**Compact autonomous mobile robot: product brief**

**Who it is for**
- Factories, stores and hospitals that move bins, samples and small goods all day through narrow aisles among people.
- Integrators buy it from our catalogue and often add a rack of their own.

**What it is**
- A small driverless, laser-guided carrier with a flat load deck.

**Work to be done**
- Payload 50 kg, spread over the deck. Top speed 1.5 m/s.
- Seven hours on a charge; recharged in two hours, by hand or unattended at a dock.
- Turns round within a 1 m aisle.
- Fixing points on top for a customer's rack.

**Limits**
- At most 850 mm long, 600 mm wide and 400 mm high.
- Under 70 kg empty.

**Safety**
- At full speed and load it stops within 1 m of seeing a person.
- It sees at least 200° round its front, also when loaded.
- Touching something with its front, rear or corners stops it.
- It can be stopped by hand from either side, and pushed away after a stop.
- It warns people by light and sound.
- It follows ISO 3691-4.

**Surroundings**
- Dry indoor floors, gently uneven by up to 8 mm under the robot. It must still steer and brake there.
- The outside is wiped clean daily.

**Service**
- One technician can change the battery with the robot standing on the floor.

**Business**
- 200 robots a year.
- A middle-priced product: cost matters, but not ahead of safety or uptime.
- Processes and suppliers are open.

The designer's answer:

**1. What the brief works out to**

I budget 56 kg for the empty robot. My tally of the pieces runs nearer 63 kg, so I size for 113 kg laden. Stopping from 1.5 m/s at 2 m/s² takes 1.5² / (2 × 2) = 0.56 m. It needs 113 × 2 = 226 N at the floor. That force, the 1 m aisle and the view under a load shape the machine.

**2. Turning in a 1 m aisle**

Two driven wheels stand at mid-length, 385 mm apart, with a swivel castor near each corner. Running the wheels against each other turns the robot on the spot. The envelope is 729 × 514 × 330 mm, with bumper corners of 85 mm radius. The farthest corner sweeps √(279.5² + 172²) + 85 = 413 mm, a circle of 826 mm.

- Drive wheels 250 mm behind the middle would free the centre for the battery, but this body would then sweep a circle of about 1.28 m.
- A body at the full 850 × 600 mm, with the same corners, would sweep 975 mm and leave 13 mm a side.

**3. Grip that doesn't depend on the load**

With six wheels on a rigid frame, an 8 mm hollow would leave a drive wheel in the air. Rocking bogies would share the payload with the drive wheels, but need more pivots and height. I hang each drive on a 10 mm steel swing arm, pressed down by two coil springs.

- Each spring gives 1.26 N/mm × 48 mm = 60 N. At the tread, two give 121 × 237/165 = 174 N. The weight of arm, drive and wheel brings this to about 235 N.
- The arm swings 10 mm each way at the wheel, and the load changes by about 5 N/mm.
- The pivot is 165 mm ahead of the axle and only 62 mm high, so braking takes little load off the wheel. At a friction of 0.7 each wheel holds 0.7 × 235 / (1 + 0.7 × 62/165) = 130 N. Two hold 260 N against the 226 N needed.
- The wheel runs 52.5 mm outside the pivot sleeve's middle. That 12 N m alone loads two bronze bushes, 54 mm apart, with about 230 N each; springs and braking add to it.

The payload goes to the castors. Laden, each carries about (1,108 − 470) / 4 = 160 N, against a rating of 75 kg.

**4. Two drives back to back**

From the robot's middle plane to the wheel there is 170 mm. An ordinary in-line 200 W motor with brake and encoder is about 120 mm long. With reducer and flange it would take 168 mm, and nothing would be left for the arm. I build a short drive instead: a frameless motor in a turned housing, a 36 mm planetary reducer of 15:1, a flat brake and a kit encoder. It takes 149 mm up to the arm.

- Torque: 0.64 × 15 × 0.9 = 8.6 N m, or 115 N at the 150 mm wheel. Two give 230 N.
- Speed: 191 rpm at the wheel is 2,865 rpm at the motor, which is rated for 3,500.
- The reducer is rated for 20 N m, the same as the drive's peak.
- The wheel is dished over the bearing snout. The outer of its two 6005 bearings still carries 235 × 32.5/12 = 640 N, far below its rating of several kilonewtons.
- The spring-applied brake gives 1 N m × 15 = 15 N m at the wheel, enough to lock it.

**5. From deck to castors**

Two rails of 40 × 8 mm flat bar carry the deck. They stand on four tube posts and two cross members, which are welded to 3 mm floor pans over the castors. The rails' eight M5 threads hold the deck and also take a customer's rack. The deck is 4 mm aluminium: 675 × 470 × 4 mm weighs 3.4 kg, where steel would weigh 10 kg.

**6. Seeing from under the load**

A scanner on the deck would stand in the load's way, and two at opposite corners would double the cost of the dearest sensor. One scanner stands in a 54 mm slot behind the nose. The slot's back wall slopes at 24° towards the scanner, so the view is about 228°. The scanner has to come out downwards before the front shell can slide off. Its bracket is dowelled to the frame, so that it goes back to the same aim.

Nothing looks behind. The safety relay therefore limits reverse to 0.15 m/s, at which a pressed rubber edge can stop the robot.

**7. Stopping, and moving it afterwards**

Scanner, contact edges and two stop buttons feed one safety relay. The drives slow the robot first. After 0.8 s, just over the 0.75 s that the stop takes, the relay removes their torque and drops the brakes. A latching rear button opens the brakes so that the robot can be pushed. It is fed from the battery's own fused outlet, and works with the isolator off.

**8. Battery and wiring**

A 25.6 V, 30 Ah lithium iron phosphate pack holds 768 Wh. It lies above the motors, under one strap. Isolator, charging socket, brake release, service port and dock contacts stand on the electronics plate and look out through the rear shell. They are wired on the bench, and the shell comes off without them.

Power runs mainly along the right side and signals along the left, through grommets. The drives' leads lie loose near the arms, so that they can follow the swing. On the input/output board only ports with the same pin-out share a plug type, so 24 V can't be plugged into the amplifier.

**Making 200 a year**

- Frame (apart from its sawn posts and rails), shells, tray and electronics plate: laser-cut sheet, bent or rolled where needed. There are no moulds to pay for, and openings are cheap to change. Frame and shells are welded and powder coated.
- Pivots, dowel holes and load-bearing threads: reamed or tapped after welding, which would pull them out of place.
- Hubs, housings, shafts and covers: turned. Aluminium keeps them light; shafts and the brake's friction face are steel.
- Treads: rubber moulded onto the hubs.
- Bought: motors, reducers, brakes, encoders, bearings, castors, battery, scanner, contact edges, switches and electronic units.

**Putting it together**

1. Weld, ream and coat the frame; set the rivet nuts.
2. Fit bumper carriers, buffers and castors.
3. Build each drive, bolt it to its arm, and key on the wheel.
4. Lift in the arms; fit pins and spring guide rods.
5. Fit tray, battery and servo drives; slide in the wired electronics plate from the rear.
6. Slide on the shells from front and rear, and raise the scanner from below.
7. Snap on the contact edges; fit side panels and deck.
8. Test stops, brakes and protective field; calibrate.

**Check against the brief**

The changes required below aren't in the model yet: for one, it has only the low contact edges, not the taller bumpers.

- Payload 50 kg: to be tested. I estimate 82 MPa at the rear posts' feet, against a yield of 235 MPa.
- 1.5 m/s: met by calculation.
- Seven hours: narrowly missed by calculation. At 100 W the pack lasts 7.7 h, but the controller keeps a tenth of it for the brake release: 768 × 0.9 / 100 = 6.9 h. The 77 Wh left can hold both 9 W brakes open for over four hours. The 100 W has to be measured, and a larger pack or a lower draw must then give the full seven hours, with room for the pack's ageing.
- Recharge in two hours: 30 Ah / 20 A = 1.5 h; the slower end of the charge is to be tested. Socket and dock contacts are both there.
- 1 m aisle: met, 826 mm.
- Size: met, 729 × 514 × 330 mm.
- Under 70 kg: 56 to 63 kg on paper, without the taller bumpers; to be weighed with them.
- Rack fixings: met, eight M5 threads.
- Stop within 1 m: 0.23 m to respond and 0.56 m to brake make 0.79 m; to be tested.
- View of 200°: met, about 228°.
- Contact stop: missed. The edges cover front, rear and corners between 72 and 92 mm above the floor, so an overhanging obstacle can touch the shell without stopping the robot. The middle 318 mm of each flank has no switch. At full forward speed the scanner has to do the stopping. No robot may leave the works until front, rear and corners have pressure-sensitive bumpers from the present edges up to the deck, open only at the scanner's slot and the fittings, as the shell could press on someone without stopping. Their travel, their price and the room for buttons and dock contacts have to be worked out.
- Stop by hand: met, one button on each flank.
- Pushing away: met while the battery keeps its reserve.
- Light and sound: met, a light bar and a loudspeaker on each side.
- 8 mm unevenness: the 10 mm travel covers it; grip is to be tested. With both wheels in an 8 mm hollow, braking falls to 2 × 0.7 × 195 / 1.26 / 113 = 1.9 m/s², and the stop takes 0.23 + 0.59 = 0.82 m, still within 1 m on paper. Humps are an open point, as told below.
- Daily wiping: coated outside; to be tested.
- Battery change: met. Sixteen deck screws, two strap screws and the plugs free a 7.8 kg pack. A customer's rack has to come off first.
- ISO 3691-4: to be assessed.
- 200 a year: the processes suit it.
- Middle price: not costed.

Still to be settled before release:

- The empty robot leaves only about 80 to 150 N on its castors, so the springs can't be much stronger. With both drive wheels on an 8 mm hump this falls to about 60 N, or to nothing if the robot weighs only 56 kg, and it could then rock. Once it has been weighed, springs of a lower rate or added weight must keep the castors loaded.
- No sill is rated. Laden, a sharp 10 mm sill at 0.3 m/s may make the rear pan yield at its welds. Either the pan is stiffened there, or the manual has to rule out routes with sills, which the brief doesn't ask for.

design.py (build123d, millimetres) builds the pieces and their assembly, and ends with product, the parts list, where each made piece names the folder of its shop programs. Its other words: bodies: what moves as one, the first standing still; joins: how the copies of a body hold; joints: a tree, each at 0 in the pose drawn; stops: copies that meet at the end of a range; couples: gears, screws, belts and cables; rolls: how it runs on the floor; springs: their two ends; cables: drawn only; order: each copy with the way it comes from, and how far; show: about six seconds of the product at work; along: threaded on before the wire is fixed; carries: the load of its use; yearly: how many are made in a year; spec: the ratings, loads, sizes and flows of such a product; drives: what moves each axis; tools: tool points with their payload; unit: two parts of one bought reducer or screw. Part 1 of 4:

FILE: design.py
"""Compact laser-guided mobile robot for 50 kg: x forward, y left, z up, origin on the floor between the drive wheels."""
import math

from build123d import *


UP = (Align.CENTER, Align.CENTER, Align.MIN)
DOWN = (Align.CENTER, Align.CENTER, Align.MAX)
SIDES = (1, -1)  # left then right, or front then rear
CLEAR = {3: 3.4, 4: 4.5, 5: 5.5, 6: 6.6, 8: 9}  # clearance holes for screws
PITCH = {3: 0.5, 4: 0.7, 5: 0.8, 6: 1, 8: 1.25}
SUNK_HEAD = {4: 9, 5: 11.2}  # countersinks for ISO 10642
CLINCH_HOLE = {4: 5.4, 5: 6.4}
RIVET_HOLE, RIVET_HEAD, RIVET_L, RIVET_THREAD = 7, (10, 1), 12, 5.5  # blind rivet nut M5 with a flat head

# ---- Shell and deck
LENGTH, WIDTH, HEIGHT = 729, 514, 330
NOSE_X, FLANK_Y, CORNER_R, SKIN = 342.5, 240, 50, 1.5
DECK_T, DECK_INSET, DECK_EDGE = 4, 5, 0.5
SHELL_TOP, SKIRT_Z = HEIGHT - DECK_T, 72
INNER_Y = FLANK_Y - SKIN
SEAM_X, NOTCH_X, NOTCH_Z = 94, 134, 93  # the shells end at the seam and are cut away over the bumpers
SHELL_SCREW_X, LOW_SCREW_Z, HIGH_SCREW_Z = (129, 223), 122.5, 272
SKIN_HOLE = 6.5  # wide round the M5 screws, so that the seams can be set on a welded frame
PANEL_HALF, PANEL_SCREW_X, PANEL_LIP = 93.2, 87, 18
GRILLE_Z, GRILLE_HOLE, GRILLE_PITCH, GRILLE_RINGS = 219, 4.5, 8, (6, 10, 16, 22, 26)
RIM_W, RIM_T = 36, 4
RIM_SCREWS = [(x, s * y) for x, y in ((200, 219), (317, 107)) for s in SIDES]
SLOT_Z0, SLOT_Z1, SLOT_X = 205, 259, 148
SLOT_ANGLE, SLOT_APEX_X, SLOT_LAND = 24, 222, 5  # the back wall runs toward the scanner and passes straight behind it
FLANK_HOLE, FLANK_HOLE_X, FLANK_HOLE_Z = 10, 255, 161
BUTTON_Y, BUTTON_Z = (-106, 0, 106), 294  # start, reset and pause
PANEL_HOLE = 22.3  # IEC 60947-5-1 cut-out for 22 mm devices
LABEL_W, LABEL_H, LABEL_T, LABEL_Z = 34, 15, 0.5, 270
STOP_X, STOP_Z, CUP_L, CUP_H, CUP_DEPTH, CUP_LAND = -195, 224.5, 80, 60, 20, 3
LIGHT_X, LIGHT_Z, LIGHT_L, LIGHT_H, LIGHT_T, LIGHT_R, LIGHT_EDGE = -174, 293, 130, 24, 12, 4, 2
LIGHT_PITCH, LIGHT_SINK, LIGHT_SINK_D = 115, 6.5, 9
LIGHT_RAMP, LIGHT_FALL = 14, 5  # each end of the lens slopes down
LIGHT_ROOM, LIGHT_ROOM_R, LIGHT_PLUG_HOLE = (98, 16, 8), 3, 14
PCB_T, LED_BOARD, LED_BOARD_R = 1.6, (125, 19), 3

# ---- Rear face. The fittings and the charging block stand on the electronics plate and look out through the shell, which comes off without them
REAR_Z, SERVICE_CUP_L, CUP_PLAY = 285, 230, 1
SOCKET_DEEP, SERVICE_DEEP = 18, 19
SOCKET_THREAD = 21  # M21 x 1 tail of an SP21 power socket
SOCKET_HOLE, SERVICE_HOLE = SOCKET_THREAD + 0.2, 16.2  # SP21 socket; M16 tail of an M12 D-coded socket, and the antenna's stud
ISOLATOR_X, ISOLATOR_HOLE, ISOLATOR_PITCH = 73, 36.5, 44
FITTINGS = [(ISOLATOR_X, ISOLATOR_HOLE), (0, SOCKET_HOLE), (-45, PANEL_HOLE), (-88, SERVICE_HOLE)]  # isolator, socket, brake release, service port
ANTENNA_Y, ANTENNA_D, ANTENNA_H = -160, 50, 10  # it stands proud of the skin, within the bumper's reach
DOCK_Z, DOCK_FACE, DOCK_FLANGE, DOCK_T, DOCK_R, DOCK_PROUD = 214, (116, 56), (150, 64), 12, 6, 2.5
DOCK_SCREWS, DOCK_PLAY, DOCK_SKIN_HOLE = [(u * 66, v * 22) for u in SIDES for v in SIDES], 1.5, 5.5
UPSTAND_SCREWS, UPSTAND_WINDOW = [(u, 0) for u, v in DOCK_SCREWS if v > 0], (86, 46)
UPSTAND_X, UPSTAND_HALF, UPSTAND_TOP = NOSE_X - SKIN - DOCK_T + DOCK_PROUD, 125, 319
STRIP_L, STRIP_W, STRIP_T, STRIP_PITCH, STRIP_SCREW = 100, 10, 6, 16, 35
STRIP_SEAT = (STRIP_L + 0.4, STRIP_W + 0.4, STRIP_T + 0.5)
STRIP_ROWS = (STRIP_PITCH, 0, -STRIP_PITCH)  # plus, pilot, minus
SPACER_D, SPACER_L, SPACER_HOLE = 8, 6, 8.5  # the lug is clamped to its strip through brass, not through the acetal

# ---- Bumpers
BUMPER_X, BUMPER_H, BUMPER_DEPTH = 155, 20, 25
BUMPER_Z = SKIRT_Z + BUMPER_H / 2
BAND_X, BAND_Y, BAND_R, BAND_T, BAND_END = LENGTH / 2 - BUMPER_DEPTH, WIDTH / 2 - BUMPER_DEPTH, 60, 4, 106
EDGE_R, EDGE_CAP, EDGE_CAP_R, EDGE_SEAM = 8, 12, 2, 0.6  # the rubber's nose, its end caps and their seams
LEAD_HOLE, LEAD_X = 7, 143
CARRIER_H, CARRIER_T, CARRIER_NECK, CARRIER_BARB, CARRIER_SHORT = 13, 5, 1.5, 0.7, 5
CARRIER_SIDE_X, CARRIER_NOSE_Y = (180, 260), (-130, 0, 130)

# ---- Wheels and castors
WHEEL_D, WHEEL_W, WHEEL_Y, TREAD_T, TREAD_EDGE = 150, 45, 215, 11, 3
AXLE_Z = WHEEL_D / 2
CASTOR_X, CASTOR_Y, CASTOR_D, CASTOR_W, CASTOR_H, CASTOR_TRAIL = 247, 138, 75, 25, 100, 25
CASTOR_PLATE, CASTOR_HOLES, CASTOR_T = (67, 77), (51.5, 61.5), 2.5

# ---- Welded frame
PLATE = 8  # pads, lugs, shelves, rails and the scanner's bracket
PAD = (80, 90)
FRAME_Y = INNER_Y - RIVET_HEAD[1]  # the shells slide on clear of the frame, and spring over the rivet nuts' heads low on their skirts
PAN_Z, PAN_T, PAN_FLANGE_X, PAN_FLANGE_TOP = CASTOR_H + PLATE, 3, (112, 240), 137
PAN_TOP = PAN_Z + PAN_T
CROSS_X, CROSS_T, CROSS_FLANGE = 100, 2, 30
PAN_X0 = CROSS_X + CROSS_T
POST_X, POST_Y, POST_W, POST_D, POST_WALL = 148, 176, 40, 20, 2
RAIL_Z, RAIL_HALF, RAIL_SCREW_PITCH = SHELL_TOP - PLATE, 300, 25
RAIL_SCREWS = [(e * POST_X, s * RAIL_SCREW_PITCH / 2) for e in SIDES for s in SIDES]
WALL_Y, WALL_T, WALL_TOP, WALL_FLANGE, ARCH_R, ARCH_Z = 84, 3, 168, 28, 55, 80
GROMMET_HOLE, LOW_GROMMET, HIGH_GROMMET = 40, (48, 138), (204, 282)  # the looms pass outside the rails, clear of the battery and its strap
GROMMETS = [(s * y, z) for y, z in (LOW_GROMMET, HIGH_GROMMET) for s in SIDES]
CROSS_WINDOW, CROSS_WINDOW_Z = (200, 100), 240
SPLASH_Z, SPLASH_NOTCH, SPLASH_NUT_HOLE, SPLASH_TIP_HOLE = 164, 5, 22, 8
GLAND_HOLE, LEAD_Y = 12.2, 213
# Cable glands: thread, its pitch and length, size across flats, height and bore
LEAD_GLAND, MOTOR_GLAND, COVER_GLAND = (12, 1.5, 8, 15, 20, 3.2), (16, 1.5, 6, 18, 21, 8.2), (10, 1, 5, 12, 16, 6)

# ---- Swing arms
PIVOT_X, PIVOT_Z, PIN_D, PIN_PLAY = 165, 62, 12, 0.04  # long and low, so that braking takes little load off the wheel; the reamer passes under the bumper band
ARM_Y, ARM_T, ARM_R, ARM_BOSS_R, ARM_TAIL_X, ARM_TAIL_R = 154, 10, 46, 20, -88, 12
ARM_WAIST, ARM_WAIST_R = (70, -27), 60
SLEEVE_Y0, SLEEVE_L, SLEEVE_D = 110, 60, 26
BUSH_OD, BUSH_L, BUSH_FLANGE, BUSH_T = 18, 12, 24, 3
END_PLAY, CLIP_PLAY = 0.5, 0.8  # room for the welds' shrinkage and the powder coat
LUG_R, LUG_FOOT, LUG_SCREW = 12, 40, 4  # a set screw in each lug keeps the pin still, so that the bushes take the swing
LUG_Y = (SLEEVE_Y0 - BUSH_T - END_PLAY - PLATE, SLEEVE_Y0 + SLEEVE_L + BUSH_T + END_PLAY)
PIN_CLIP_Y = LUG_Y[1] + PLATE + CLIP_PLAY
SHELF_X, SHELF_W, SHELF_Z = (-128, -55), 58, 73
ROD_X, ROD_Y, ROD_PITCH, ROD_D, ROD_L, ROD_HOLE, ROD_HEAD = -72, ARM_Y - SHELF_W / 2, 28, 10, 90, 13, 16
ROD_HOLE_X, ROD_SLOT = ROD_X - 0.4, 16  # the shelf draws toward the pivot as it swings, so the rods pass through slots
SPRING_SEAT_D, SPRING_SEAT_DEPTH = 19.5, 2
BRACKET_Z, BRACKET_T, BRACKET_X1, BRACKET_Y1 = 148, 6, -54, 156
SPRING_OD, SPRING_WIRE, SPRING_COILS, SPRING_FREE = 18, 1.8, 20, 117  # 1.26 N/mm: two give 235 N at the tread with the arm's weight, and 5 N less for each mm of droop
SPRING_Z = SHELF_Z + PLATE - SPRING_SEAT_DEPTH
SPRING_L = BRACKET_Z - SPRING_Z
BUFFER_X, BUFFER_D, BUFFER_TIP, BUFFER_H = -114, 20, 16.8, 10
DROOP, BUMP = 3.5, 3.4  # degrees, 10 mm each way at the wheel

# ---- Wheel drive, drawn along z, which is the distance from the robot's middle plane
DRIVE_D, BOLT_R, PILOT_D, PILOT_L, SPIGOT_PLAY = 84, 35, 56, 3, 0.04
RATIO = 15
ON_SHAFT, IN_BORE, FLOATING = 0.005, 0.005, 0.01  # seats for bearings of normal clearance: k5 on a shaft, K7 in an aluminium bore, and H7 for the one that floats
WHEEL_BEARING, FRONT_BEARING, REAR_BEARING = (25, 47, 12), (12, 28, 8), (10, 26, 8)  # 6005, 6001, 6000
SEAL = (30, 40, 7)
SNOUT_D, SNOUT_END, FLANGE_T = 58, 189, 12
REDUCER_Z1 = ARM_Y - FLANGE_T
REDUCER_L = 36
REDUCER_Z0 = REDUCER_Z1 - REDUCER_L
BEARING_Z = (ARM_Y, ARM_Y + WHEEL_BEARING[2])
BEARING_END = BEARING_Z[1] + WHEEL_BEARING[2]
SEAL_Z, BORE_CLIP = SNOUT_END - 2 - SEAL[2], (49.5, 1.75, 1.85)  # DIN 472: groove, ring, groove width
HUB_D, HUB_DISH, HUB_FLOOR, HUB_BOSS_D, HUB_END = WHEEL_D - 2 * TREAD_T, 114, 192, 58, 217
AXLE_D, STUB_D, STUB_Z, COLLAR_D, COLLAR_Z, AXLE_THREAD, AXLE_END = 25, 16, 129, 31, 149, 20, 235
AXLE_THREAD_PITCH, AXLE_EDGE, WASHER_T, AXLE_NUT_H = 1.5, 1, 3.4, 10
# DIN 6885 keys: width, height, length, depth in the shaft, depth in the hub, middle along the shaft
WHEEL_KEY, STUB_KEY, SUN_KEY, BRAKE_KEY = (8, 7, 20, 4, 3.3, 204), (5, 5, 16, 3, 2.3, 139), (2, 2, 8, 1.2, 1, 115), (2, 2, 8, 1.2, 1, 45)
TIE_SINK, TIE_SINK_D, TIE_DEPTH = 4.5, 8, 8.5
MOTOR_Z0, MOTOR_WALL_Z = 58, 92
STATOR_D, STATOR_BORE, STACK_L, STACK_Z, WINDING_H, ROTOR_BORE, AIR_GAP = 70, 51, 10, 76, 5, 40, 0.6
SHIELD_T, SHIELD_LIP, PRELOAD_GAP, LID_R, LID_DEPTH = 8, 2, 1, 38.5, 10
SHIELD_Z = MOTOR_Z0 - SHIELD_T
TAIL_D, TAIL_Z, SUN_END = 8, 11, 121
BRAKE_D, BRAKE_L, BRAKE_R = 56, 29, 24
BRAKE_Z = SHIELD_Z - BRAKE_L
ENCODER_D, ENCODER_L = 36, 11
COVER_D, COVER_BORE, COVER_Z, COVER_END, COVER_FLANGE = 70, 62, 5, 3, 4
GLAND_ANGLE, GLAND_SPREAD, MOTOR_GLAND_Z, COVER_GLAND_Z = 45, 20, 69, 14
COVER_GLAND_ANGLES = (GLAND_ANGLE - GLAND_SPREAD, GLAND_ANGLE + GLAND_SPREAD)
SPOT_OVER, SPOT_DEPTH = 3, 1  # a gland's spot face is that much wider than its flats, and that deep
HALL_ANGLE, HALL_HOLE_R, HALL_HOLE_D = 120, 28, 8  # the Hall sensors' plug passes through the end shield here
FEEDBACK_SOCKET, HALL_SOCKET, BRAKE_SOCKET = 225, 150, 270  # angles of the sockets under the cover

# ---- Battery, scanner and electronics
BATTERY, TRAY_T, TRAY_HALF, TRAY_LIP, MAT_T = (170, 240, 135), 2, 148, 22, 4
TRAY_TOP = WALL_TOP + TRAY_T
BATTERY_Z = TRAY_TOP + MAT_T
TRAY_SCREWS = [(e * 60, s * 68) for s in SIDES for e in SIDES]
STRAP_W, STRAP_SCREW_Y, BATTERY_PLAY = 40, 137, 1
FOAM, FOAM_T, FOAM_SQUEEZED, FOAM_Y = (38, 30), 5, 3.5, 98
STRAP_H = MAT_T + BATTERY[2] + FOAM_SQUEEZED
# The pack's terminals look to the rear: y, and height above its foot
BATTERY_PORTS = {"minus": (-78, 45), "plus": (-78, 75), "charge minus": (-24, 45), "charge plus": (-24, 75), "auxiliary": (18, 60), "can": (60, 60)}
BATTERY_HOLLOW, BATTERY_HANDLE = (80, 120, 35), (20, 10)  # in the pack's lid
SCANNER_X, SCANNER_W, SCANNER_BASE, SCANNER_HEAD, SCANNER_HEAD_D, SCANNER_HOLES = 256, 60, 39, 36, 54, 47
PILLAR_L, SCANNER_GAP = 60, 2
SCANNER_Z = PAN_Z + PILLAR_L
SCANNER_WINDOW = (204, 292, 72)  # in the pan: from x, to x, width
MOUNT, MOUNT_R, MOUNT_SCREWS, MOUNT_DOWEL_Y, DOWEL_D, DOWEL_PLAY = (106, 112), 8, (84, 92), 46, 4, 0.1
SHELF_PLATE_X, SHELF_PLATE_HALF, SHELF_PLATE_T, RISER_L = (-324, -160), 220, 3, 12
RISERS = [(x, s * 138) for x in (-170, -314) for s in SIDES]
BOARD_Z = PAN_TOP + RISER_L + SHELF_PLATE_T
IO_AT, IO_BOARD, IO_HOLES, IO_STANDOFF = (-245, 180), (110, 70), (100, 60), 10
IO_PORTS = {name: (x, y) for y, row in ((27, ("left light", "left speaker", "pause button", "start button", "status")), (-27, ("supply", "can", "pilot", "right light", "right speaker")))
            for x, name in zip((-36, -18, 0, 18, 36), row)}
# JST headers: on the IO board only ports of one pin-out share a series and pin count
PLUG_PITCH, PLUG_H = {"PH": 2, "XH": 2.5, "VH": 3.96}, {"PH": 5.7, "XH": 7, "VH": 11.1}
IO_SERIES = dict.fromkeys(IO_PORTS, "XH") | {"supply": "VH", "can": "PH", "left light": "PH", "right light": "PH"}
EAR_L, EAR_W, EAR_T, PORT_H = 10, 20, 2, 8
# Bought units with two fixing ears: length, width and height, and their rows of plugs on top
UNITS = {
    "Controller": ((120, 90, 45), (("service", "supply", "radio", "drives"), ("io", "battery", "scanner"))),
    "Safety relay": ((120, 56, 55), (("supply", "contactor", "precharge", "right stop", "right drive"), ("rear edge", "status", "mirror", "left drive", "scanner"),
                                     ("reset", "front edge", "brakes", "left stop"))),
    "Converter": ((60, 54, 25), (("plus", "radio", "minus"), ("controller", "io", "relay"))),
    "Wireless client": ((56, 44, 24), (("supply", "antenna", "lan"),)),
    "Contactor": ((50, 40, 50), (("in", "out"), ("coil", "mirror"))),
    "Precharge module": ((36, 26, 25), (("in", "coil", "out"),)),
    "Brake relay": ((50, 26, 30), (("safety", "left brake", "battery"), ("release", "right brake"))),
    "Fuse holder": ((54, 26, 25), (("out", "in"),)),
    "Distribution block": ((120, 48, 20), (("plus in", "plus logic", "plus precharge", "plus contactor", "drive precharge", "drive left"),
                                           ("minus logic", "minus right", "minus left", "minus in", "drive in", "drive right"))),
    "Servo drive": ((100, 60, 35), (("plus", "minus", "can in", "safety"), ("feedback", "motor", "can out"))),
    "Charge module": ((90, 44, 25), (("minus", "plus"), ("socket minus", "dock plus", "dock minus", "socket plus"))),
}
UNIT_AT = {"Controller": (-245, 92), "Safety relay": (-245, 12), "Distribution block": (-238, -48), "Contactor": (-284, -100), "Fuse holder": (-204, -100),
           "Precharge module": (-279, -138), "Brake relay": (-213, -138), "Converter": (-282, -183), "Wireless client": (-202, -183)}
SERVO_X, SERVO_Y, MODULE_X = 172, 75, -132  # on the pans, where they can be reached with the deck off
SPEAKER_BOSS, SPEAKER_T = 8, 0.8


# ---------------------------------------------------------------- shapes that several pieces share
def grid(u, v):
    return [(a * u / 2, b * v / 2) for a in SIDES for b in SIDES]


def ring_of(radius, count, start=0):
    return [(radius * math.cos(math.radians(start + 360 * k / count)), radius * math.sin(math.radians(start + 360 * k / count))) for k in range(count)]


def tangent_points(a, ra, b, rb):
    """Where the outer tangent on the right of the way from circle a to circle b touches them."""
    way = Vector(*b) - Vector(*a)
    out = way.normalized().rotate(Axis.Z, -math.degrees(math.acos((ra - rb) / way.length)))
    return Vector(*a) + out * ra, Vector(*b) + out * rb


def bent_section(middle, t, r, plane=Plane.XY):
    """The section of sheet t thick that is bent, with inside radius r, at each corner of its middle line."""
    points = [Vector(*p) for p in middle]
    ways = [(b - a).normalized() for a, b in zip(points, points[1:])]
    left, right, inside, outside = [], [], [], []
    for p, a, b in zip(points, ways[:1] + ways, ways + ways[-1:]):
        across = Vector(-a.Y - b.Y, a.X + b.X) * (t / 2 / (1 + a.dot(b)))
        left.append(p + across)
        right.append(p - across)
        if turn := round(a.cross(b).Z, 6):
            inside.append(p + across * math.copysign(1, turn))
            outside.append(p - across * math.copysign(1, turn))
    with BuildSketch(plane) as section:
        Polygon(*right, *left[::-1], align=None)
        for corners, radius in ((inside, r), (outside, r + t)):
            fillet([v for v in section.vertices() if any((Vector(v) - c).length < 1e-4 for c in corners)], radius)
    return section.sketch


def u_line(start, x, y):
    """Along the right flank from x = start, across the nose at x, and back along the left flank."""
    return [(start, -y), (x, -y), (x, y), (start, y)]


def nose_plan(start, x, y, r, plane=Plane.XY):
    """What such a line encloses, with round corners at the nose."""
    with BuildSketch(plane) as plan:
        Polygon(*u_line(start, x, y), align=None)
        fillet(plan.vertices().group_by(Axis.X)[-1], r)
    return plan.sketch


def is_groove(steps, k, inside=False):
    """A step of 3 or less that lies below both its neighbours."""
    return 0 < k < len(steps) - 1 and steps[k][2] - steps[k][1] <= 3 and all((steps[k][0] > steps[j][0]) == inside for j in (k - 1, k + 1))


def contour(steps, inside=False, edge=0.5):
    """(radius, z) along turned steps (diameter, from z, to z), with a lead-in chamfer on each corner that stands out; shallow grooves keep sharp edges."""
    points, way = [], 1 if inside else -1
    for k, (d, z0, z1) in enumerate(steps):
        for z, other, along in ((z0, k - 1, 1), (z1, k + 1, -1)):
            rise = way * (steps[other][0] - d) / 2 if 0 <= other < len(steps) else edge * 2
            c = min(edge, rise / 2) if rise > (2 if is_groove(steps, other, inside) else 0.1) else 0
            corner = [(d / 2 + way * c, z), (d / 2, z + along * c)] if c else [(d / 2, z)]
            points += corner[::along]
    return points


def turned_section(outer, inner=(), edge=0.5):
    """Half the section of a turned piece; where there is no bore it reaches the axis."""
    (_, low, _), (_, _, high) = outer[0], outer[-1]
    bore = contour(inner, True, edge) if inner else [(0, low), (0, high)]
    if inner and inner[0][1] > low:
        bore = [(0, low), (0, inner[0][1]), (inner[0][0] / 2, inner[0][1])] + bore[2:]
    with BuildSketch(Plane.XZ) as section:
        Polygon(*contour(outer, False, edge), *bore[::-1], align=None)
    return section.sketch


def flank(side, y=FLANK_Y):
    """A plane on the left (1) or right (-1) that looks outward; on_flank gives a place on it."""
    return Plane((0, side * y, 0), x_dir=(-side, 0, 0), z_dir=(0, side, 0))


def on_flank(side, x, z, y=FLANK_Y):
    return flank(side, y).location * Location((-side * x, z))


def on_end(end, y, z, x=NOSE_X):
    """A place on the nose (1) or the tail (-1) that looks outward."""
    return Plane((end * x, y, z), x_dir=(0, end, 0), z_dir=(end, 0, 0)).location


# ---------------------------------------------------------------- shells, panels and deck
SLOT_APEX_Y = INNER_Y - (SLOT_APEX_X - SLOT_X) / math.tan(math.radians(SLOT_ANGLE))


def skin_section(end):
    middle = u_line(end * SEAM_X, end * (NOSE_X - SKIN / 2), FLANK_Y - SKIN / 2)
    return bent_section(middle, SKIN, CORNER_R - SKIN, Plane.XY.offset(SKIRT_Z))


def make_front_skin():
    with BuildPart() as skin:
        extrude(skin_section(1), amount=SHELL_TOP - SKIRT_Z)
        for x, z0, z1 in ((NOTCH_X, SKIRT_Z, NOTCH_Z), (SLOT_X, SLOT_Z0, SLOT_Z1)):  # room for the bumper; the scanner's slot
            with Locations((x, 0, z0)):
                Box(NOSE_X, WIDTH, z1 - z0, align=(Align.MIN, Align.CENTER, Align.MIN), mode=Mode.SUBTRACT)
        with Locations(*[on_flank(s, x, LOW_SCREW_Z) for s in SIDES for x in SHELL_SCREW_X]):
            Hole(SKIN_HOLE / 2, SKIN)
        with Locations(*[on_flank(s, FLANK_HOLE_X, FLANK_HOLE_Z) for s in SIDES]):
            Hole(FLANK_HOLE / 2, SKIN)
        with Locations(*[on_end(1, y, BUTTON_Z) for y in BUTTON_Y]):
            Hole(PANEL_HOLE / 2, SKIN)
    return skin.part


def make_rear_skin():
    with BuildPart() as skin:
        extrude(skin_section(-1), amount=SHELL_TOP - SKIRT_Z)
        with Locations((-NOTCH_X, 0, SKIRT_Z)):
            Box(NOSE_X, WIDTH, NOTCH_Z - SKIRT_Z, align=(Align.MAX, Align.CENTER, Align.MIN), mode=Mode.SUBTRACT)
        with Locations(*[on_flank(s, -x, LOW_SCREW_Z) for s in SIDES for x in SHELL_SCREW_X]):
            Hole(SKIN_HOLE / 2, SKIN)
        with BuildSketch(*[on_flank(s, STOP_X, STOP_Z) for s in SIDES]):
            SlotOverall(CUP_L, CUP_H)
        with BuildSketch(*[on_flank(s, LIGHT_X, LIGHT_Z) for s in SIDES]):
            Circle(LIGHT_PLUG_HOLE / 2)
            with GridLocations(LIGHT_PITCH, 0, 2, 1):
                Circle(CLINCH_HOLE[4] / 2)
        with BuildSketch(on_end(-1, 0, DOCK_Z)):  # window for the charging block
            RectangleRounded(DOCK_FACE[0] + 2 * DOCK_PLAY, DOCK_FACE[1] + 2 * DOCK_PLAY, DOCK_R + DOCK_PLAY)
            with Locations(*DOCK_SCREWS):
                Circle(DOCK_SKIN_HOLE / 2)
        with BuildSketch(on_end(-1, 0, REAR_Z)):  # mouth of the service cup
            SlotOverall(SERVICE_CUP_L, CUP_H)
        with BuildSketch(on_end(-1, ANTENNA_Y, REAR_Z)):
            Circle(SERVICE_HOLE / 2)
        extrude(amount=-SKIN, mode=Mode.SUBTRACT)
    return skin.part


def make_top_rim():
    with BuildPart() as rim:
        extrude(nose_plan(SEAM_X, NOSE_X - SKIN, INNER_Y, CORNER_R - SKIN), amount=RIM_T)
        extrude(nose_plan(0, NOSE_X - RIM_W, FLANK_Y - RIM_W, CORNER_R - RIM_W), amount=RIM_T, mode=Mode.SUBTRACT)
        with Locations(*RIM_SCREWS):
            Hole(4 / 2)
    return rim.part


def slot_plan():
    """Floor and ceiling of the slot: inside the skin, and a welding land behind the back wall."""
    back = SLOT_LAND + SKIN
    with BuildSketch() as plan:
        add(nose_plan(SEAM_X, NOSE_X - SKIN, INNER_Y, CORNER_R - SKIN))
        Polygon((0, -INNER_Y), (SLOT_X - back, -INNER_Y), (SLOT_APEX_X - back, -SLOT_APEX_Y), (SLOT_APEX_X - back, SLOT_APEX_Y), (SLOT_X - back, INNER_Y), (0, INNER_Y), align=None, mode=Mode.SUBTRACT)
    return plan.sketch


def make_slot_floor():
    with BuildPart() as floor:
        extrude(slot_plan(), amount=SKIN)
        with BuildSketch():
            with Locations((SCANNER_X, 0)):
                RectangleRounded(SCANNER_W + 2 * SCANNER_GAP, SCANNER_W + 2 * SCANNER_GAP, 6)
        extrude(amount=SKIN, mode=Mode.SUBTRACT)
    return floor.part


def make_slot_ceiling():
    with BuildPart() as ceiling:
        extrude(slot_plan(), amount=SKIN)
    return ceiling.part


def make_slot_wall():
    slant = math.radians(SLOT_ANGLE)
    tip = (SLOT_X - SKIN / 2 * math.cos(slant), INNER_Y - SKIN / 2 * math.sin(slant))
    knee = (SLOT_APEX_X - SKIN / 2, SLOT_APEX_Y - SKIN / 2 * math.tan(slant / 2))
    with BuildPart() as wall:
        extrude(bent_section([(tip[0], -tip[1]), (knee[0], -knee[1]), knee, tip], SKIN, SKIN), amount=SLOT_Z1 - SLOT_Z0)
    return wall.part


CUP_SEAM = 0.4  # root gap of the ring's butt weld


def cup_ring(length, depth):
    with BuildPart() as ring:
        with BuildSketch():
            SlotOverall(length + 2 * SKIN, CUP_H + 2 * SKIN)
            SlotOverall(length, CUP_H, mode=Mode.SUBTRACT)
            Rectangle(CUP_SEAM, CUP_H, align=(Align.CENTER, Align.MIN), mode=Mode.SUBTRACT)
        extrude(amount=depth)
    return ring.part


def make_stop_cup_ring():
    return cup_ring(CUP_L, CUP_DEPTH - SKIN)


def make_stop_cup_floor():
    with BuildPart() as floor:
        with BuildSketch():
            SlotOverall(CUP_L + 2 * (SKIN + CUP_LAND), CUP_H + 2 * (SKIN + CUP_LAND))
            Circle(PANEL_HOLE / 2, mode=Mode.SUBTRACT)
        extrude(amount=SKIN)
    return floor.part


def make_service_cup_ring():
    """It ends just short of the electronics plate's upstand, which is the floor of this cup."""
    return cup_ring(SERVICE_CUP_L, NOSE_X - SKIN - UPSTAND_X - CUP_PLAY)


def make_side_panel():
    """Outer face on z = 0; y is the height above the floor."""
    top = SHELL_TOP - SKIN / 2
    with BuildPart() as panel:
        extrude(bent_section([(SKIRT_Z, -SKIN / 2), (top, -SKIN / 2), (top, -PANEL_LIP)], SKIN, SKIN, Plane.YZ), amount=PANEL_HALF, both=True)
        with BuildSketch():
            with Locations(*[(s * PANEL_SCREW_X, z) for s in SIDES for z in (LOW_SCREW_Z, HIGH_SCREW_Z)]):
                Circle(SKIN_HOLE / 2)
            with Locations((0, GRILLE_Z)):
                Circle(GRILLE_HOLE / 2)
                for k, count in enumerate(GRILLE_RINGS, 1):
                    with PolarLocations(k * GRILLE_PITCH, count):
                        Circle(GRILLE_HOLE / 2)
        extrude(amount=-SKIN, mode=Mode.SUBTRACT)
    return panel.part


DECK_SCREWS = {4: [(e * x, e * y) for e in SIDES for x, y in RIM_SCREWS], 5: [(x, s * POST_Y + y) for s in SIDES for x, y in RAIL_SCREWS]}
DECK_HOLE = {4: 4.5, 5: 5.8}
DECK_PLAN = (2 * (NOSE_X - DECK_INSET), 2 * (FLANK_Y - DECK_INSET), CORNER_R - DECK_INSET)


def make_deck(edge=DECK_EDGE):
    with BuildPart() as deck:
        with BuildSketch():
            RectangleRounded(*DECK_PLAN)
        extrude(amount=DECK_T)
        if edge:
            chamfer(deck.edges().group_by(Axis.Z)[-1], edge)
        for m, spots in DECK_SCREWS.items():
            with Locations(*[(x, y, DECK_T) for x, y in spots]):
                CounterSinkHole(DECK_HOLE[m] / 2, SUNK_HEAD[m] / 2, counter_sink_angle=90)
    return deck.part


def make_button_label():
    with BuildPart() as label:
        with BuildSketch():
            RectangleRounded(LABEL_W, LABEL_H, 1)
        extrude(amount=LABEL_T)
    return label.part


LED_SEAT = (LED_BOARD[0] + 1, LED_BOARD[1] + 1, PCB_T)


def make_light_lens():
    with BuildPart() as lens:
        with BuildSketch():
            RectangleRounded(LIGHT_L, LIGHT_H, LIGHT_R)
        extrude(amount=LIGHT_T)
        fillet(lens.edges().group_by(Axis.Z)[-1], LIGHT_EDGE)
        with BuildSketch(Plane.XZ):
            Polygon((LIGHT_L / 2 - LIGHT_RAMP, LIGHT_T), (LIGHT_L / 2, LIGHT_T - LIGHT_FALL), (LIGHT_L / 2, LIGHT_T), align=None)
            mirror(about=Plane.YZ)
        extrude(amount=LIGHT_H, both=True, mode=Mode.SUBTRACT)
        for length, width, depth in (LED_SEAT, LIGHT_ROOM):  # seat of the board, and the room over its lamps
            with BuildSketch():
                RectangleRounded(length, width, LIGHT_ROOM_R + 0.5)
            extrude(amount=depth, mode=Mode.SUBTRACT)
        with Locations(*[(s * LIGHT_PITCH / 2, 0, LIGHT_T) for s in SIDES]):
            CounterBoreHole(CLEAR[4] / 2, LIGHT_SINK_D / 2, LIGHT_SINK)
    return lens.part


def make_led_board():
    with BuildPart() as board:
        with BuildSketch():
            RectangleRounded(*LED_BOARD, LED_BOARD_R)
            with GridLocations(LIGHT_PITCH, 0, 2, 1):
                Circle(4.3 / 2, mode=Mode.SUBTRACT)
        extrude(amount=PCB_T)
    return board.part


def make_charging_block():
    """Its flange lies behind the skin, on z = 0; the face stands through the window."""
    with BuildPart() as block:
        with BuildSketch():
            RectangleRounded(*DOCK_FLANGE, DOCK_R)
        extrude(amount=DOCK_PROUD - DOCK_T)
        with BuildSketch():
            RectangleRounded(*DOCK_FACE, DOCK_R)
        extrude(amount=DOCK_PROUD)
        with BuildSketch(Plane.XY.offset(DOCK_PROUD)):
            with Locations(*[(0, y) for y in STRIP_ROWS]):
                SlotOverall(*STRIP_SEAT[:2])
        extrude(amount=-STRIP_SEAT[2], mode=Mode.SUBTRACT)
        with Locations(*[(s * STRIP_SCREW, y) for s in SIDES for y in STRIP_ROWS]):
            Hole(CLEAR[4] / 2)
        with Locations(*[(0, y) for y in STRIP_ROWS]):
            Hole(SPACER_HOLE / 2)
        with Locations(*DOCK_SCREWS, *UPSTAND_SCREWS):
            Hole(4 / 2)
    return block.part


def make_charging_strip():
    with BuildPart() as strip:
        with BuildSketch():
            SlotOverall(STRIP_L, STRIP_W)
            with GridLocations(STRIP_SCREW, 0, 3, 1):
                Circle(4 / 2, mode=Mode.SUBTRACT)
        extrude(amount=STRIP_T)
    return strip.part


# ---------------------------------------------------------------- bumpers
def carrier_screws(out):
    """Places of the carrier's screws, that far outside the band."""
    return [on_flank(s, x, BUMPER_Z, BAND_Y + out) for s in SIDES for x in CARRIER_SIDE_X] + [on_end(1, y, BUMPER_Z, BAND_X + out) for y in CARRIER_NOSE_Y]


def make_bumper_band():
    with BuildPart() as band:
        middle = u_line(BAND_END, BAND_X - BAND_T / 2, BAND_Y - BAND_T / 2)
        extrude(bent_section(middle, BAND_T, BAND_R - BAND_T, Plane.XY.offset(SKIRT_Z)), amount=PAN_Z - SKIRT_Z)
        with Locations(*[on_flank(s, LEAD_X, BUMPER_Z, BAND_Y) for s in SIDES]):
            Hole(LEAD_HOLE / 2, BAND_T)
        with Locations(*carrier_screws(0)):
            Hole(4 / 2, BAND_T)
    return band.part


# The carrier's section: outward from the band, and up from the bumper's middle. The rubber hooks behind its barbs.
CARRIER_HALF = [(0, CARRIER_H / 2 - CARRIER_BARB), (CARRIER_NECK, CARRIER_H / 2 - CARRIER_BARB), (CARRIER_NECK, CARRIER_H / 2), (CARRIER_T, CARRIER_H / 2 - CARRIER_BARB)]
CARRIER_SECTION = [(u, -v) for u, v in CARRIER_HALF] + CARRIER_HALF[::-1]


def round_the_band(start):
    """The band's outer line from x = start, and the plane square to it at its right-hand end."""
    with BuildLine(Plane.XY.offset(BUMPER_Z)) as path:
        FilletPolyline(*u_line(start, BAND_X, BAND_Y), radius=BAND_R)
    return path.wire(), Plane((start, -BAND_Y, BUMPER_Z), x_dir=(0, -1, 0), z_dir=(-1, 0, 0))


def make_bumper_carrier():
    path, start = round_the_band(BUMPER_X + CARRIER_SHORT)
    with BuildPart() as carrier:
        with BuildSketch(start):
            Polygon(*CARRIER_SECTION, align=None)
        sweep(path=path)
        with Locations(*carrier_screws(CARRIER_T)):
            CounterSinkHole(CLEAR[4] / 2, SUNK_HEAD[4] / 2, CARRIER_T, 90)
    return carrier.part


EDGE_CHAMBER, EDGE_LEAD = (13, 11), 4  # the hollow in the rubber: its middle from the band, and its diameter; the hole for the lead


def edge_section(inset=0):
    with BuildSketch() as section:
        Rectangle(BUMPER_DEPTH - inset, BUMPER_H - 2 * inset, align=(Align.MIN, Align.CENTER))
        fillet(section.vertices().group_by(Axis.X)[-1], EDGE_R - inset)
    return section.sketch


def make_bumper_edge():
    path, start = round_the_band(BUMPER_X)
    inner_path, inner_start = round_the_band(BUMPER_X + CARRIER_SHORT - 1)
    with BuildPart() as edge:
        with BuildSketch(start):
            add(edge_section())
        sweep(path=path)
        fillet([rim for rim in edge.edges().group_by(Axis.X)[0] if abs(rim.center().Y) > BAND_Y + 1], EDGE_CAP_R)
        with BuildSketch(*[on_end(s, s * BAND_Y, BUMPER_Z, s * (BUMPER_X + EDGE_CAP)) for s in SIDES]):  # seams of the end caps
            add(edge_section(-EDGE_SEAM))
            add(edge_section(EDGE_SEAM), mode=Mode.SUBTRACT)
        extrude(amount=EDGE_SEAM / 2, both=True, mode=Mode.SUBTRACT)
        with BuildSketch(inner_start):  # foot groove and switch chamber, which run on into the end caps
            Polygon(*CARRIER_SECTION, align=None)
        sweep(path=inner_path, mode=Mode.SUBTRACT)
        with BuildSketch(inner_start):
            with Locations((EDGE_CHAMBER[0], 0)):
                Circle(EDGE_CHAMBER[1] / 2)
        sweep(path=inner_path, mode=Mode.SUBTRACT)
        with Locations(on_end(1, BAND_Y + EDGE_CHAMBER[0], BUMPER_Z, BUMPER_X)):
            Hole(EDGE_LEAD / 2, CARRIER_SHORT)
    return edge.part


def make_bumper_switch():
    path, start = round_the_band(BUMPER_X + CARRIER_SHORT - 1)
    with BuildPart() as switch:
        with BuildSketch(start):
            with Locations((EDGE_CHAMBER[0], 0)):
                Circle(EDGE_CHAMBER[1] / 2)
                Rectangle(EDGE_CHAMBER[1] / 2, EDGE_CHAMBER[1], mode=Mode.INTERSECT)
        sweep(path=path)
    return switch.part


# ---------------------------------------------------------------- frame
def ears(name):
    return [(s * (UNITS[name][0][0] + EAR_L) / 2, 0) for s in SIDES]


SERVO_SCREWS = [(SERVO_X, s * SERVO_Y + u) for s in SIDES for u, _ in ears("Servo drive")]
MODULE_SCREWS = [(MODULE_X, u) for u, _ in ears("Charge module")]
MOUNT_HOLES = [(SCANNER_X + x, y) for x, y in grid(*MOUNT_SCREWS)]
MOUNT_DOWELS = [(SCANNER_X, s * MOUNT_DOWEL_Y) for s in SIDES]
BUFFERS = [(BUFFER_X, s * ROD_Y) for s in SIDES]


def pan_screws(end):
    return [on_flank(s, end * x, LOW_SCREW_Z, FRAME_Y) for s in SIDES for x in SHELL_SCREW_X]


def pan(end):
    """Half the floor, with a flange turned up on each side for the shell's screws."""
    y, z = FRAME_Y - PAN_T / 2, PAN_Z + PAN_T / 2
    section = bent_section([(-y, PAN_FLANGE_TOP), (-y, z), (y, z), (y, PAN_FLANGE_TOP)], PAN_T, PAN_T, Plane.YZ.offset(end * PAN_FLANGE_X[0]))
    plan = nose_plan(PAN_X0, BAND_X - 0.5, FRAME_Y - 2 * PAN_T, BAND_R - 0.5, Plane((0, 0, PAN_Z), x_dir=(end, 0, 0)))
    with BuildPart() as floor:
        extrude(plan, amount=PAN_T)
        extrude(section, amount=end * (PAN_FLANGE_X[1] - PAN_FLANGE_X[0]))
        with Locations(*pan_screws(end)):
            Hole(RIVET_HOLE / 2, PAN_T)
        with Locations((end * LEAD_X, LEAD_Y)):
            Hole(GLAND_HOLE / 2)
        with Locations(*[(end * CASTOR_X, s * CASTOR_Y) for s in SIDES]):  # room for the tap and for the tips of the castors' screws
            with GridLocations(*CASTOR_HOLES, 2, 2):
                Hole(CLEAR[8] / 2)
    return floor.part


def make_front_pan():
    with BuildPart() as floor:
        add(pan(1))
        x0, x1, wide = SCANNER_WINDOW
        with BuildSketch(Plane.XY.offset(PAN_Z)):
            with Locations(((x0 + x1) / 2, 0)):
                RectangleRounded(x1 - x0, wide, 5)
            for spots, d in ((SERVO_SCREWS, CLINCH_HOLE[4]), (MOUNT_HOLES, CLINCH_HOLE[5]), (MOUNT_DOWELS, DOWEL_D + DOWEL_PLAY)):
                with Locations(*spots):
                    Circle(d / 2)
        extrude(amount=PAN_T, mode=Mode.SUBTRACT)
    return floor.part


def make_rear_pan():
    with BuildPart() as floor:
        add(pan(-1))
        with BuildSketch(Plane.XY.offset(PAN_Z)):
            for spots, d in ((RISERS, CLINCH_HOLE[5]), (MODULE_SCREWS, CLINCH_HOLE[4]), (BUFFERS, CLEAR[6])):
                with Locations(*spots):
                    Circle(d / 2)
        extrude(amount=PAN_T, mode=Mode.SUBTRACT)
    return floor.part


def make_cross_member():
    """Its flanges back the seams of the shell and take the side panels' screws."""
    middle = u_line(PAN_X0 - CROSS_FLANGE, CROSS_X + CROSS_T / 2, FRAME_Y - CROSS_T / 2)
    with BuildPart() as member:
        extrude(bent_section(middle, CROSS_T, CROSS_T, Plane.XY.offset(PAN_Z)), amount=RAIL_Z - PAN_Z)
        with BuildSketch(Plane.YZ.offset(CROSS_X)):
            with Locations(*GROMMETS):
                Circle(GROMMET_HOLE / 2)
            with Locations((0, CROSS_WINDOW_Z)):
                RectangleRounded(*CROSS_WINDOW, 20)
        extrude(amount=CROSS_T, mode=Mode.SUBTRACT)
        with Locations(*[on_flank(s, PANEL_SCREW_X, z, FRAME_Y) for s in SIDES for z in (LOW_SCREW_Z, HIGH_SCREW_Z)]):
            Hole(RIVET_HOLE / 2, CROSS_T)
    return member.part


def make_inner_wall():
    y, z = WALL_Y - WALL_T / 2, WALL_TOP - WALL_T / 2
    with BuildPart() as wall:
        extrude(bent_section([(y, PAN_Z), (y, z), (WALL_Y - WALL_FLANGE, z)], WALL_T, WALL_T, Plane.YZ), amount=CROSS_X, both=True)
        with Locations(on_flank(1, 0, ARCH_Z, WALL_Y)):  # the motor swings in this arch
            Hole(ARCH_R, WALL_T)
        with Locations(*[(x, y, WALL_TOP) for x, y in TRAY_SCREWS if y > 0]):
            Hole(CLINCH_HOLE[5] / 2, WALL_T)
    return wall.part


def make_splash_plate():
    """The roof of a wheel's well. The right-hand one is the same plate turned over."""
    with BuildPart() as plate:
        with BuildSketch():
            with Locations((0, WALL_Y)):
                Rectangle(2 * CROSS_X, FRAME_Y - WALL_Y, align=(Align.CENTER, Align.MIN))
            with Locations(*[(e * CROSS_X, FRAME_Y) for e in SIDES]):  # round the cross members' flanges
                Rectangle(2 * CROSS_FLANGE, 2 * SPLASH_NOTCH, mode=Mode.SUBTRACT)
            with Locations(*[(ROD_X, ROD_Y + s * ROD_PITCH / 2) for s in SIDES]):  # the tray lies over these holes
                Circle(SPLASH_NUT_HOLE / 2, mode=Mode.SUBTRACT)
            with Locations((0, STRAP_SCREW_Y)):
                Circle(SPLASH_TIP_HOLE / 2, mode=Mode.SUBTRACT)
        extrude(amount=SKIN)
    return plate.part


def make_post():
    with BuildPart() as post:
        with BuildSketch():
            RectangleRounded(POST_D, POST_W, 2 * POST_WALL)
            RectangleRounded(POST_D - 2 * POST_WALL, POST_W - 2 * POST_WALL, POST_WALL, mode=Mode.SUBTRACT)
        extrude(amount=RAIL_Z - PAN_TOP)
    return post.part


def make_top_rail():
    with BuildPart() as rail:
        Box(2 * RAIL_HALF, POST_W, PLATE, align=UP)
        with Locations(*RAIL_SCREWS):
            Hole(5 / 2)
    return rail.part


def make_castor_pad():
    with BuildPart() as pad:
        with BuildSketch():
            RectangleRounded(*PAD, 8)
            with GridLocations(*CASTOR_HOLES, 2, 2):
                Circle(8 / 2, mode=Mode.SUBTRACT)
        extrude(amount=PLATE)
    return pad.part


LUG_THREAD = Location((0, -LUG_R, PLATE / 2), (90, 0, 0))


def make_pivot_lug():
    eye, (front, back) = ((0, 0), LUG_R), [((s * LUG_FOOT / 2, PAN_Z - PIVOT_Z), 0) for s in SIDES]
    with BuildPart() as lug:
        with BuildSketch():
            Circle(LUG_R)
            Polygon(*tangent_points(*eye, *front), *tangent_points(*back, *eye), align=None)
            Circle(PIN_D / 2, mode=Mode.SUBTRACT)
        extrude(amount=PLATE)
        with Locations(LUG_THREAD):
            Hole(LUG_SCREW / 2, LUG_R)
    return lug.part


BRACKET_W = BRACKET_Y1 - WALL_Y


def bracket_holes(side):
    return [(ROD_X, side * (ROD_Y - WALL_Y - BRACKET_W / 2) + s * ROD_PITCH / 2) for s in SIDES]


def make_spring_bracket():
    """The right-hand one is the same plate turned over."""
    with BuildPart() as bracket:
        with BuildSketch():
            with Locations((-CROSS_X, 0)):
                Rectangle(BRACKET_X1 + CROSS_X, BRACKET_W, align=(Align.MIN, Align.CENTER))
            with Locations(*bracket_holes(1)):
                Circle(8 / 2, mode=Mode.SUBTRACT)
        extrude(amount=BRACKET_T)
    return bracket.part


def make_battery_tray():
    x, z = BATTERY[0] / 2 + BATTERY_PLAY + TRAY_T / 2, TRAY_T / 2
    with BuildPart() as tray:
        extrude(bent_section([(-x, TRAY_LIP), (-x, z), (x, z), (x, TRAY_LIP)], TRAY_T, TRAY_T, Plane.XZ), amount=TRAY_HALF, both=True)
        with Locations(*TRAY_SCREWS):
            Hole(CLEAR[5] / 2)
        with GridLocations(0, 2 * STRAP_SCREW_Y, 1, 2):
            Hole(CLINCH_HOLE[5] / 2)
    return tray.part


def make_battery_mat():
    with BuildPart() as mat:
        with BuildSketch():
            RectangleRounded(BATTERY[0] - 4, BATTERY[1] - 4, 5)
            with Locations(*TRAY_SCREWS):  # room for the tray's screw heads
                Circle(7, mode=Mode.SUBTRACT)
        extrude(amount=MAT_T)
    return mat.part


def make_battery_strap():
    y, low, high = BATTERY[1] / 2 + BATTERY_PLAY + TRAY_T / 2, TRAY_T / 2, STRAP_H + TRAY_T / 2
    half = [(y, high), (y, low), (TRAY_HALF, low)]
    with BuildPart() as strap:
        extrude(bent_section([(-u, v) for u, v in half[::-1]] + half, TRAY_T, TRAY_T, Plane.YZ), amount=STRAP_W / 2, both=True)
        with GridLocations(0, 2 * STRAP_SCREW_Y, 1, 2):
            Hole(CLEAR[5] / 2)
    return strap.part

def make_battery_pad():
    """Drawn free, in the middle of the gap in which the strap squeezes it onto the pack."""
    with BuildPart() as pad:
        with BuildSketch():
            RectangleRounded(*FOAM, 3)
        extrude(amount=FOAM_T)
    return pad.part


UNIT_SCREWS = [(x + u, y) for name, (x, y) in UNIT_AT.items() for u, _ in ears(name)]
IO_SCREWS = [(IO_AT[0] + x, IO_AT[1] + y) for x, y in grid(*IO_HOLES)]
ISOLATOR_SCREWS = grid(ISOLATOR_PITCH, ISOLATOR_PITCH)


def make_electronics_plate():
    """Its upstand carries the rear fittings and the charging block, so that they are wired on the bench."""
    (x0, x1), t = SHELF_PLATE_X, SHELF_PLATE_T
    x, z = t / 2 - UPSTAND_X, BOARD_Z - t / 2
    with BuildPart() as plate:
        extrude(bent_section([(x, UPSTAND_TOP), (x, z), (x1, z)], t, t, Plane.XZ), amount=UPSTAND_HALF, both=True)
        with BuildSketch(Plane.XY.offset(BOARD_Z)):
            with Locations(((x0 + x1) / 2, 0)):
                RectangleRounded(x1 - x0, 2 * SHELF_PLATE_HALF, 10)
        extrude(amount=-t)
        with BuildSketch(Plane.XY.offset(BOARD_Z)):
            for spots, d in ((RISERS, CLEAR[5]), (UNIT_SCREWS, CLINCH_HOLE[4]), (IO_SCREWS, 4.2)):
                with Locations(*spots):
                    Circle(d / 2)
        with BuildSketch(on_end(-1, 0, REAR_Z, UPSTAND_X)):
            for u, d in FITTINGS:
                with Locations((u, 0)):
                    Circle(d / 2)
            with Locations(*[(ISOLATOR_X + u, v) for u, v in ISOLATOR_SCREWS]):
                Circle(CLEAR[4] / 2)
        with BuildSketch(on_end(-1, 0, DOCK_Z, UPSTAND_X)):
            RectangleRounded(*UPSTAND_WINDOW, DOCK_R)
            with Locations(*UPSTAND_SCREWS):
                Circle(CLEAR[4] / 2)
        extrude(amount=-t, mode=Mode.SUBTRACT)
    return plate.part


IO_BOARD_R = 3


def make_io_board():
    with BuildPart() as board:
        with BuildSketch():
            RectangleRounded(*IO_BOARD, IO_BOARD_R)
            with GridLocations(*IO_HOLES, 2, 2):
                Circle(3.2 / 2, mode=Mode.SUBTRACT)
        extrude(amount=PCB_T)
    return board.part


def make_scanner_bracket():
    with BuildPart() as bracket:
        with BuildSketch():
            RectangleRounded(*MOUNT, MOUNT_R)
            for spots, d in ((grid(*MOUNT_SCREWS), CLEAR[5]), (grid(SCANNER_HOLES, SCANNER_HOLES), 5), ([(0, s * MOUNT_DOWEL_Y) for s in SIDES], DOWEL_D)):
                with Locations(*spots):
                    Circle(d / 2, mode=Mode.SUBTRACT)
        extrude(amount=-PLATE)
    return bracket.part


# ---------------------------------------------------------------- swing arm
def make_arm_plate():
    """Round the axle, with x forward and y up."""
    tail, axle, waist, pivot = ((ARM_TAIL_X, 0), ARM_TAIL_R), ((0, 0), ARM_R), (ARM_WAIST, 0), ((PIVOT_X, PIVOT_Z - AXLE_Z), ARM_BOSS_R)
    with BuildPart() as arm:
        with BuildSketch() as outline:
            for at, r in (tail, axle, pivot):
                with Locations(at):
                    Circle(r)
            Polygon(*tangent_points(*tail, *axle), *tangent_points(*axle, *tail), align=None)
            Polygon(*tangent_points(*axle, *waist), tangent_points(*waist, *pivot)[1], *tangent_points(*pivot, *axle), align=None)
            fillet(outline.vertices().sort_by_distance(ARM_WAIST)[0], ARM_WAIST_R)
        extrude(amount=ARM_T)
        Hole(SNOUT_D / 2)
        with PolarLocations(BOLT_R, 4):
            Hole(CLEAR[6] / 2)
        with Locations(pivot[0]):
            Hole(SLEEVE_D / 2 + 0.15)
    return arm.part


PIVOT_SLEEVE = [(SLEEVE_D, 0, SLEEVE_L)], [(BUSH_OD, 0, SLEEVE_L)]


def make_pivot_sleeve():
    with BuildPart() as sleeve:
        revolve(turned_section(*PIVOT_SLEEVE), Axis.Z)
    return sleeve.part


ROD_HOLES = [(ROD_HOLE_X, s * ROD_PITCH / 2) for s in SIDES]


def shelf_blank():
    with BuildPart() as blank:
        with BuildSketch():
            with Locations((sum(SHELF_X) / 2, 0)):
                RectangleRounded(SHELF_X[1] - SHELF_X[0], SHELF_W, 3)
            with Locations(*ROD_HOLES):
                SlotOverall(ROD_SLOT, ROD_HOLE, mode=Mode.SUBTRACT)
        extrude(amount=PLATE)
    return blank.part


def make_spring_shelf():
    with BuildPart() as shelf:
        add(shelf_blank())
        with Locations(*[(x, y, PLATE) for x, y in ROD_HOLES]):
            Hole(SPRING_SEAT_D / 2, SPRING_SEAT_DEPTH)
    return shelf.part


SHAFT_CLIP = (11.5, 1, 1.1)  # DIN 471: groove, ring, groove width
PIVOT_PIN = [(PIN_D + 6, LUG_Y[0] - 4, LUG_Y[0]), (PIN_D - PIN_PLAY, LUG_Y[0], PIN_CLIP_Y), (SHAFT_CLIP[0], PIN_CLIP_Y, PIN_CLIP_Y + SHAFT_CLIP[2]), (PIN_D - PIN_PLAY, PIN_CLIP_Y + SHAFT_CLIP[2], PIN_CLIP_Y + 4)]


def make_pivot_pin():
    with BuildPart() as pin:
        revolve(turned_section(PIVOT_PIN), Axis.Z)
    return pin.part


def make_suspension_spring():
    with BuildPart() as spring:
        Cylinder(SPRING_OD / 2, SPRING_L, align=UP)
        Hole(SPRING_OD / 2 - SPRING_WIRE)
    return spring.part


# ---------------------------------------------------------------- wheel
TIES, LID_SCREWS, BRAKE_SCREWS = ring_of(BOLT_R, 4, 45), ring_of(LID_R, 4), ring_of(BRAKE_R, 3, 90)
HALL_HOLE, = ring_of(HALL_HOLE_R, 1, HALL_ANGLE)


def gland_seat(d, z, angle):
    out = Vector(1, 0).rotate(Axis.Z, angle)
    return Plane(out * (d / 2 - SPOT_DEPTH) + Vector(0, 0, z), x_dir=(0, 0, 1), z_dir=out).location


MOTOR_SEAT, COVER_SEATS = gland_seat(DRIVE_D, MOTOR_GLAND_Z, GLAND_ANGLE), [gland_seat(COVER_D, COVER_GLAND_Z, angle) for angle in COVER_GLAND_ANGLES]


def key_floor(key, shaft):
    """The floor of a keyway on the +x side of a shaft."""
    return Plane((shaft / 2 - key[3], 0, key[5]), x_dir=(0, 0, 1), z_dir=(1, 0, 0))


def keyway(key, shaft):
    with BuildSketch(key_floor(key, shaft)) as slot:
        SlotOverall(key[2], key[0])
    return slot.sketch


WHEEL_HUB = [(HUB_D, WHEEL_Y - WHEEL_W, WHEEL_Y), (HUB_BOSS_D, WHEEL_Y, HUB_END)], [(HUB_DISH, WHEEL_Y - WHEEL_W, HUB_FLOOR), (AXLE_D, HUB_FLOOR, HUB_END)]


def make_wheel_hub():
    with BuildPart() as hub:
        revolve(turned_section(*WHEEL_HUB), Axis.Z)
        Box(AXLE_D / 2 + WHEEL_KEY[4], WHEEL_KEY[0], HUB_END, align=(Align.MIN, Align.CENTER, Align.MIN), mode=Mode.SUBTRACT)
    return hub.part


def make_wheel_tread():
    with BuildPart() as tread:
        with BuildSketch(Plane.XZ) as section:
            with Locations((HUB_D / 2, WHEEL_Y - WHEEL_W / 2)):
                Rectangle(TREAD_T, WHEEL_W - 1, align=(Align.MIN, Align.CENTER))
            fillet(section.vertices().group_by(Axis.X)[-1], TREAD_EDGE)
        revolve(axis=Axis.Z)
    return tread.part


# ---------------------------------------------------------------- axle, housings and rotor
AXLE = [(STUB_D - 0.02, STUB_Z, COLLAR_Z), (COLLAR_D, COLLAR_Z, BEARING_Z[0]), (AXLE_D + ON_SHAFT, BEARING_Z[0], BEARING_END - 1), (AXLE_D - 0.04, BEARING_END - 1, HUB_END - 1),
        (AXLE_THREAD - 2.4, HUB_END - 1, HUB_END + 2), (AXLE_THREAD, HUB_END + 2, AXLE_END)]


def make_axle():
    with BuildPart() as axle:
        revolve(turned_section(AXLE, edge=AXLE_EDGE), Axis.Z)
        for key, d in ((WHEEL_KEY, AXLE_D), (STUB_KEY, STUB_D)):
            extrude(keyway(key, d), amount=key[1], mode=Mode.SUBTRACT)
    return axle.part


SEAL_SLEEVE = [(SEAL[0], BEARING_END, HUB_FLOOR)], [(AXLE_D, BEARING_END, HUB_FLOOR)]


def make_seal_sleeve():
    with BuildPart() as sleeve:
        revolve(turned_section(*SEAL_SLEEVE), Axis.Z)
    return sleeve.part


CLIP_Z = BEARING_Z[0] - BORE_CLIP[2]
BEARING_HOUSING = ([(DRIVE_D, REDUCER_Z1, ARM_Y), (SNOUT_D - SPIGOT_PLAY, ARM_Y, SNOUT_END)],
                   [(PILOT_D, REDUCER_Z1, REDUCER_Z1 + PILOT_L), (WHEEL_BEARING[1], REDUCER_Z1 + PILOT_L, CLIP_Z), (BORE_CLIP[0], CLIP_Z, BEARING_Z[0]),
                    (WHEEL_BEARING[1] - IN_BORE, BEARING_Z[0], BEARING_END), (SEAL[1], BEARING_END, SEAL_Z + SEAL[2]), (SEAL[0] + 3, SEAL_Z + SEAL[2], SNOUT_END)])


def make_bearing_housing():
    with BuildPart() as housing:
        revolve(turned_section(*BEARING_HOUSING), Axis.Z)
        with Locations((0, 0, ARM_Y)):
            with PolarLocations(BOLT_R, 4):
                Hole(6 / 2, FLANGE_T)
            with Locations(*TIES):
                Hole(CLEAR[4] / 2, FLANGE_T)
                Hole(TIE_SINK_D / 2, TIE_SINK)
    return housing.part


FRONT_BEARING_END = MOTOR_WALL_Z + FRONT_BEARING[2]
MOTOR_HOUSING = ([(DRIVE_D, MOTOR_Z0, REDUCER_Z0)],
                 [(STATOR_D, MOTOR_Z0, STACK_Z + STACK_L), (STATOR_D - 2.4, STACK_Z + STACK_L, MOTOR_WALL_Z), (FRONT_BEARING[1] - IN_BORE, MOTOR_WALL_Z, FRONT_BEARING_END),
                  (FRONT_BEARING[1] - 5, FRONT_BEARING_END, REDUCER_Z0 - PILOT_L), (PILOT_D, REDUCER_Z0 - PILOT_L, REDUCER_Z0)])
RUN_OUT = 3  # pitches of tapping-size hole under a blind thread


def make_motor_housing():
    with BuildPart() as housing:
        revolve(turned_section(*MOTOR_HOUSING), Axis.Z)
        for spots, z, m, depth in ((TIES, REDUCER_Z0, 4, TIE_DEPTH), (LID_SCREWS, MOTOR_Z0, 3, LID_DEPTH)):
            with Locations(*[(x, y, z) for x, y in spots]):
                Hole(m / 2, depth)
                Hole((m - PITCH[m]) / 2, depth + RUN_OUT * PITCH[m])
        with Locations(MOTOR_SEAT):
            Hole(MOTOR_GLAND[0] / 2, 9)
            Cylinder((MOTOR_GLAND[3] + SPOT_OVER) / 2, 2 * SPOT_DEPTH, align=UP, mode=Mode.SUBTRACT)
    return housing.part


PRELOAD_Z = SHIELD_Z + SHIELD_LIP
REAR_BEARING_Z = PRELOAD_Z + PRELOAD_GAP
REAR_BEARING_END = REAR_BEARING_Z + REAR_BEARING[2]
END_SHIELD = ([(DRIVE_D, SHIELD_Z, MOTOR_Z0), (STATOR_D - SPIGOT_PLAY, MOTOR_Z0, MOTOR_Z0 + 2.5), (REAR_BEARING[1] + 10, MOTOR_Z0 + 2.5, REAR_BEARING_END + 1)],
              [(REAR_BEARING[1] - 5, SHIELD_Z, PRELOAD_Z), (REAR_BEARING[1] + FLOATING, PRELOAD_Z, REAR_BEARING_END + 1)])
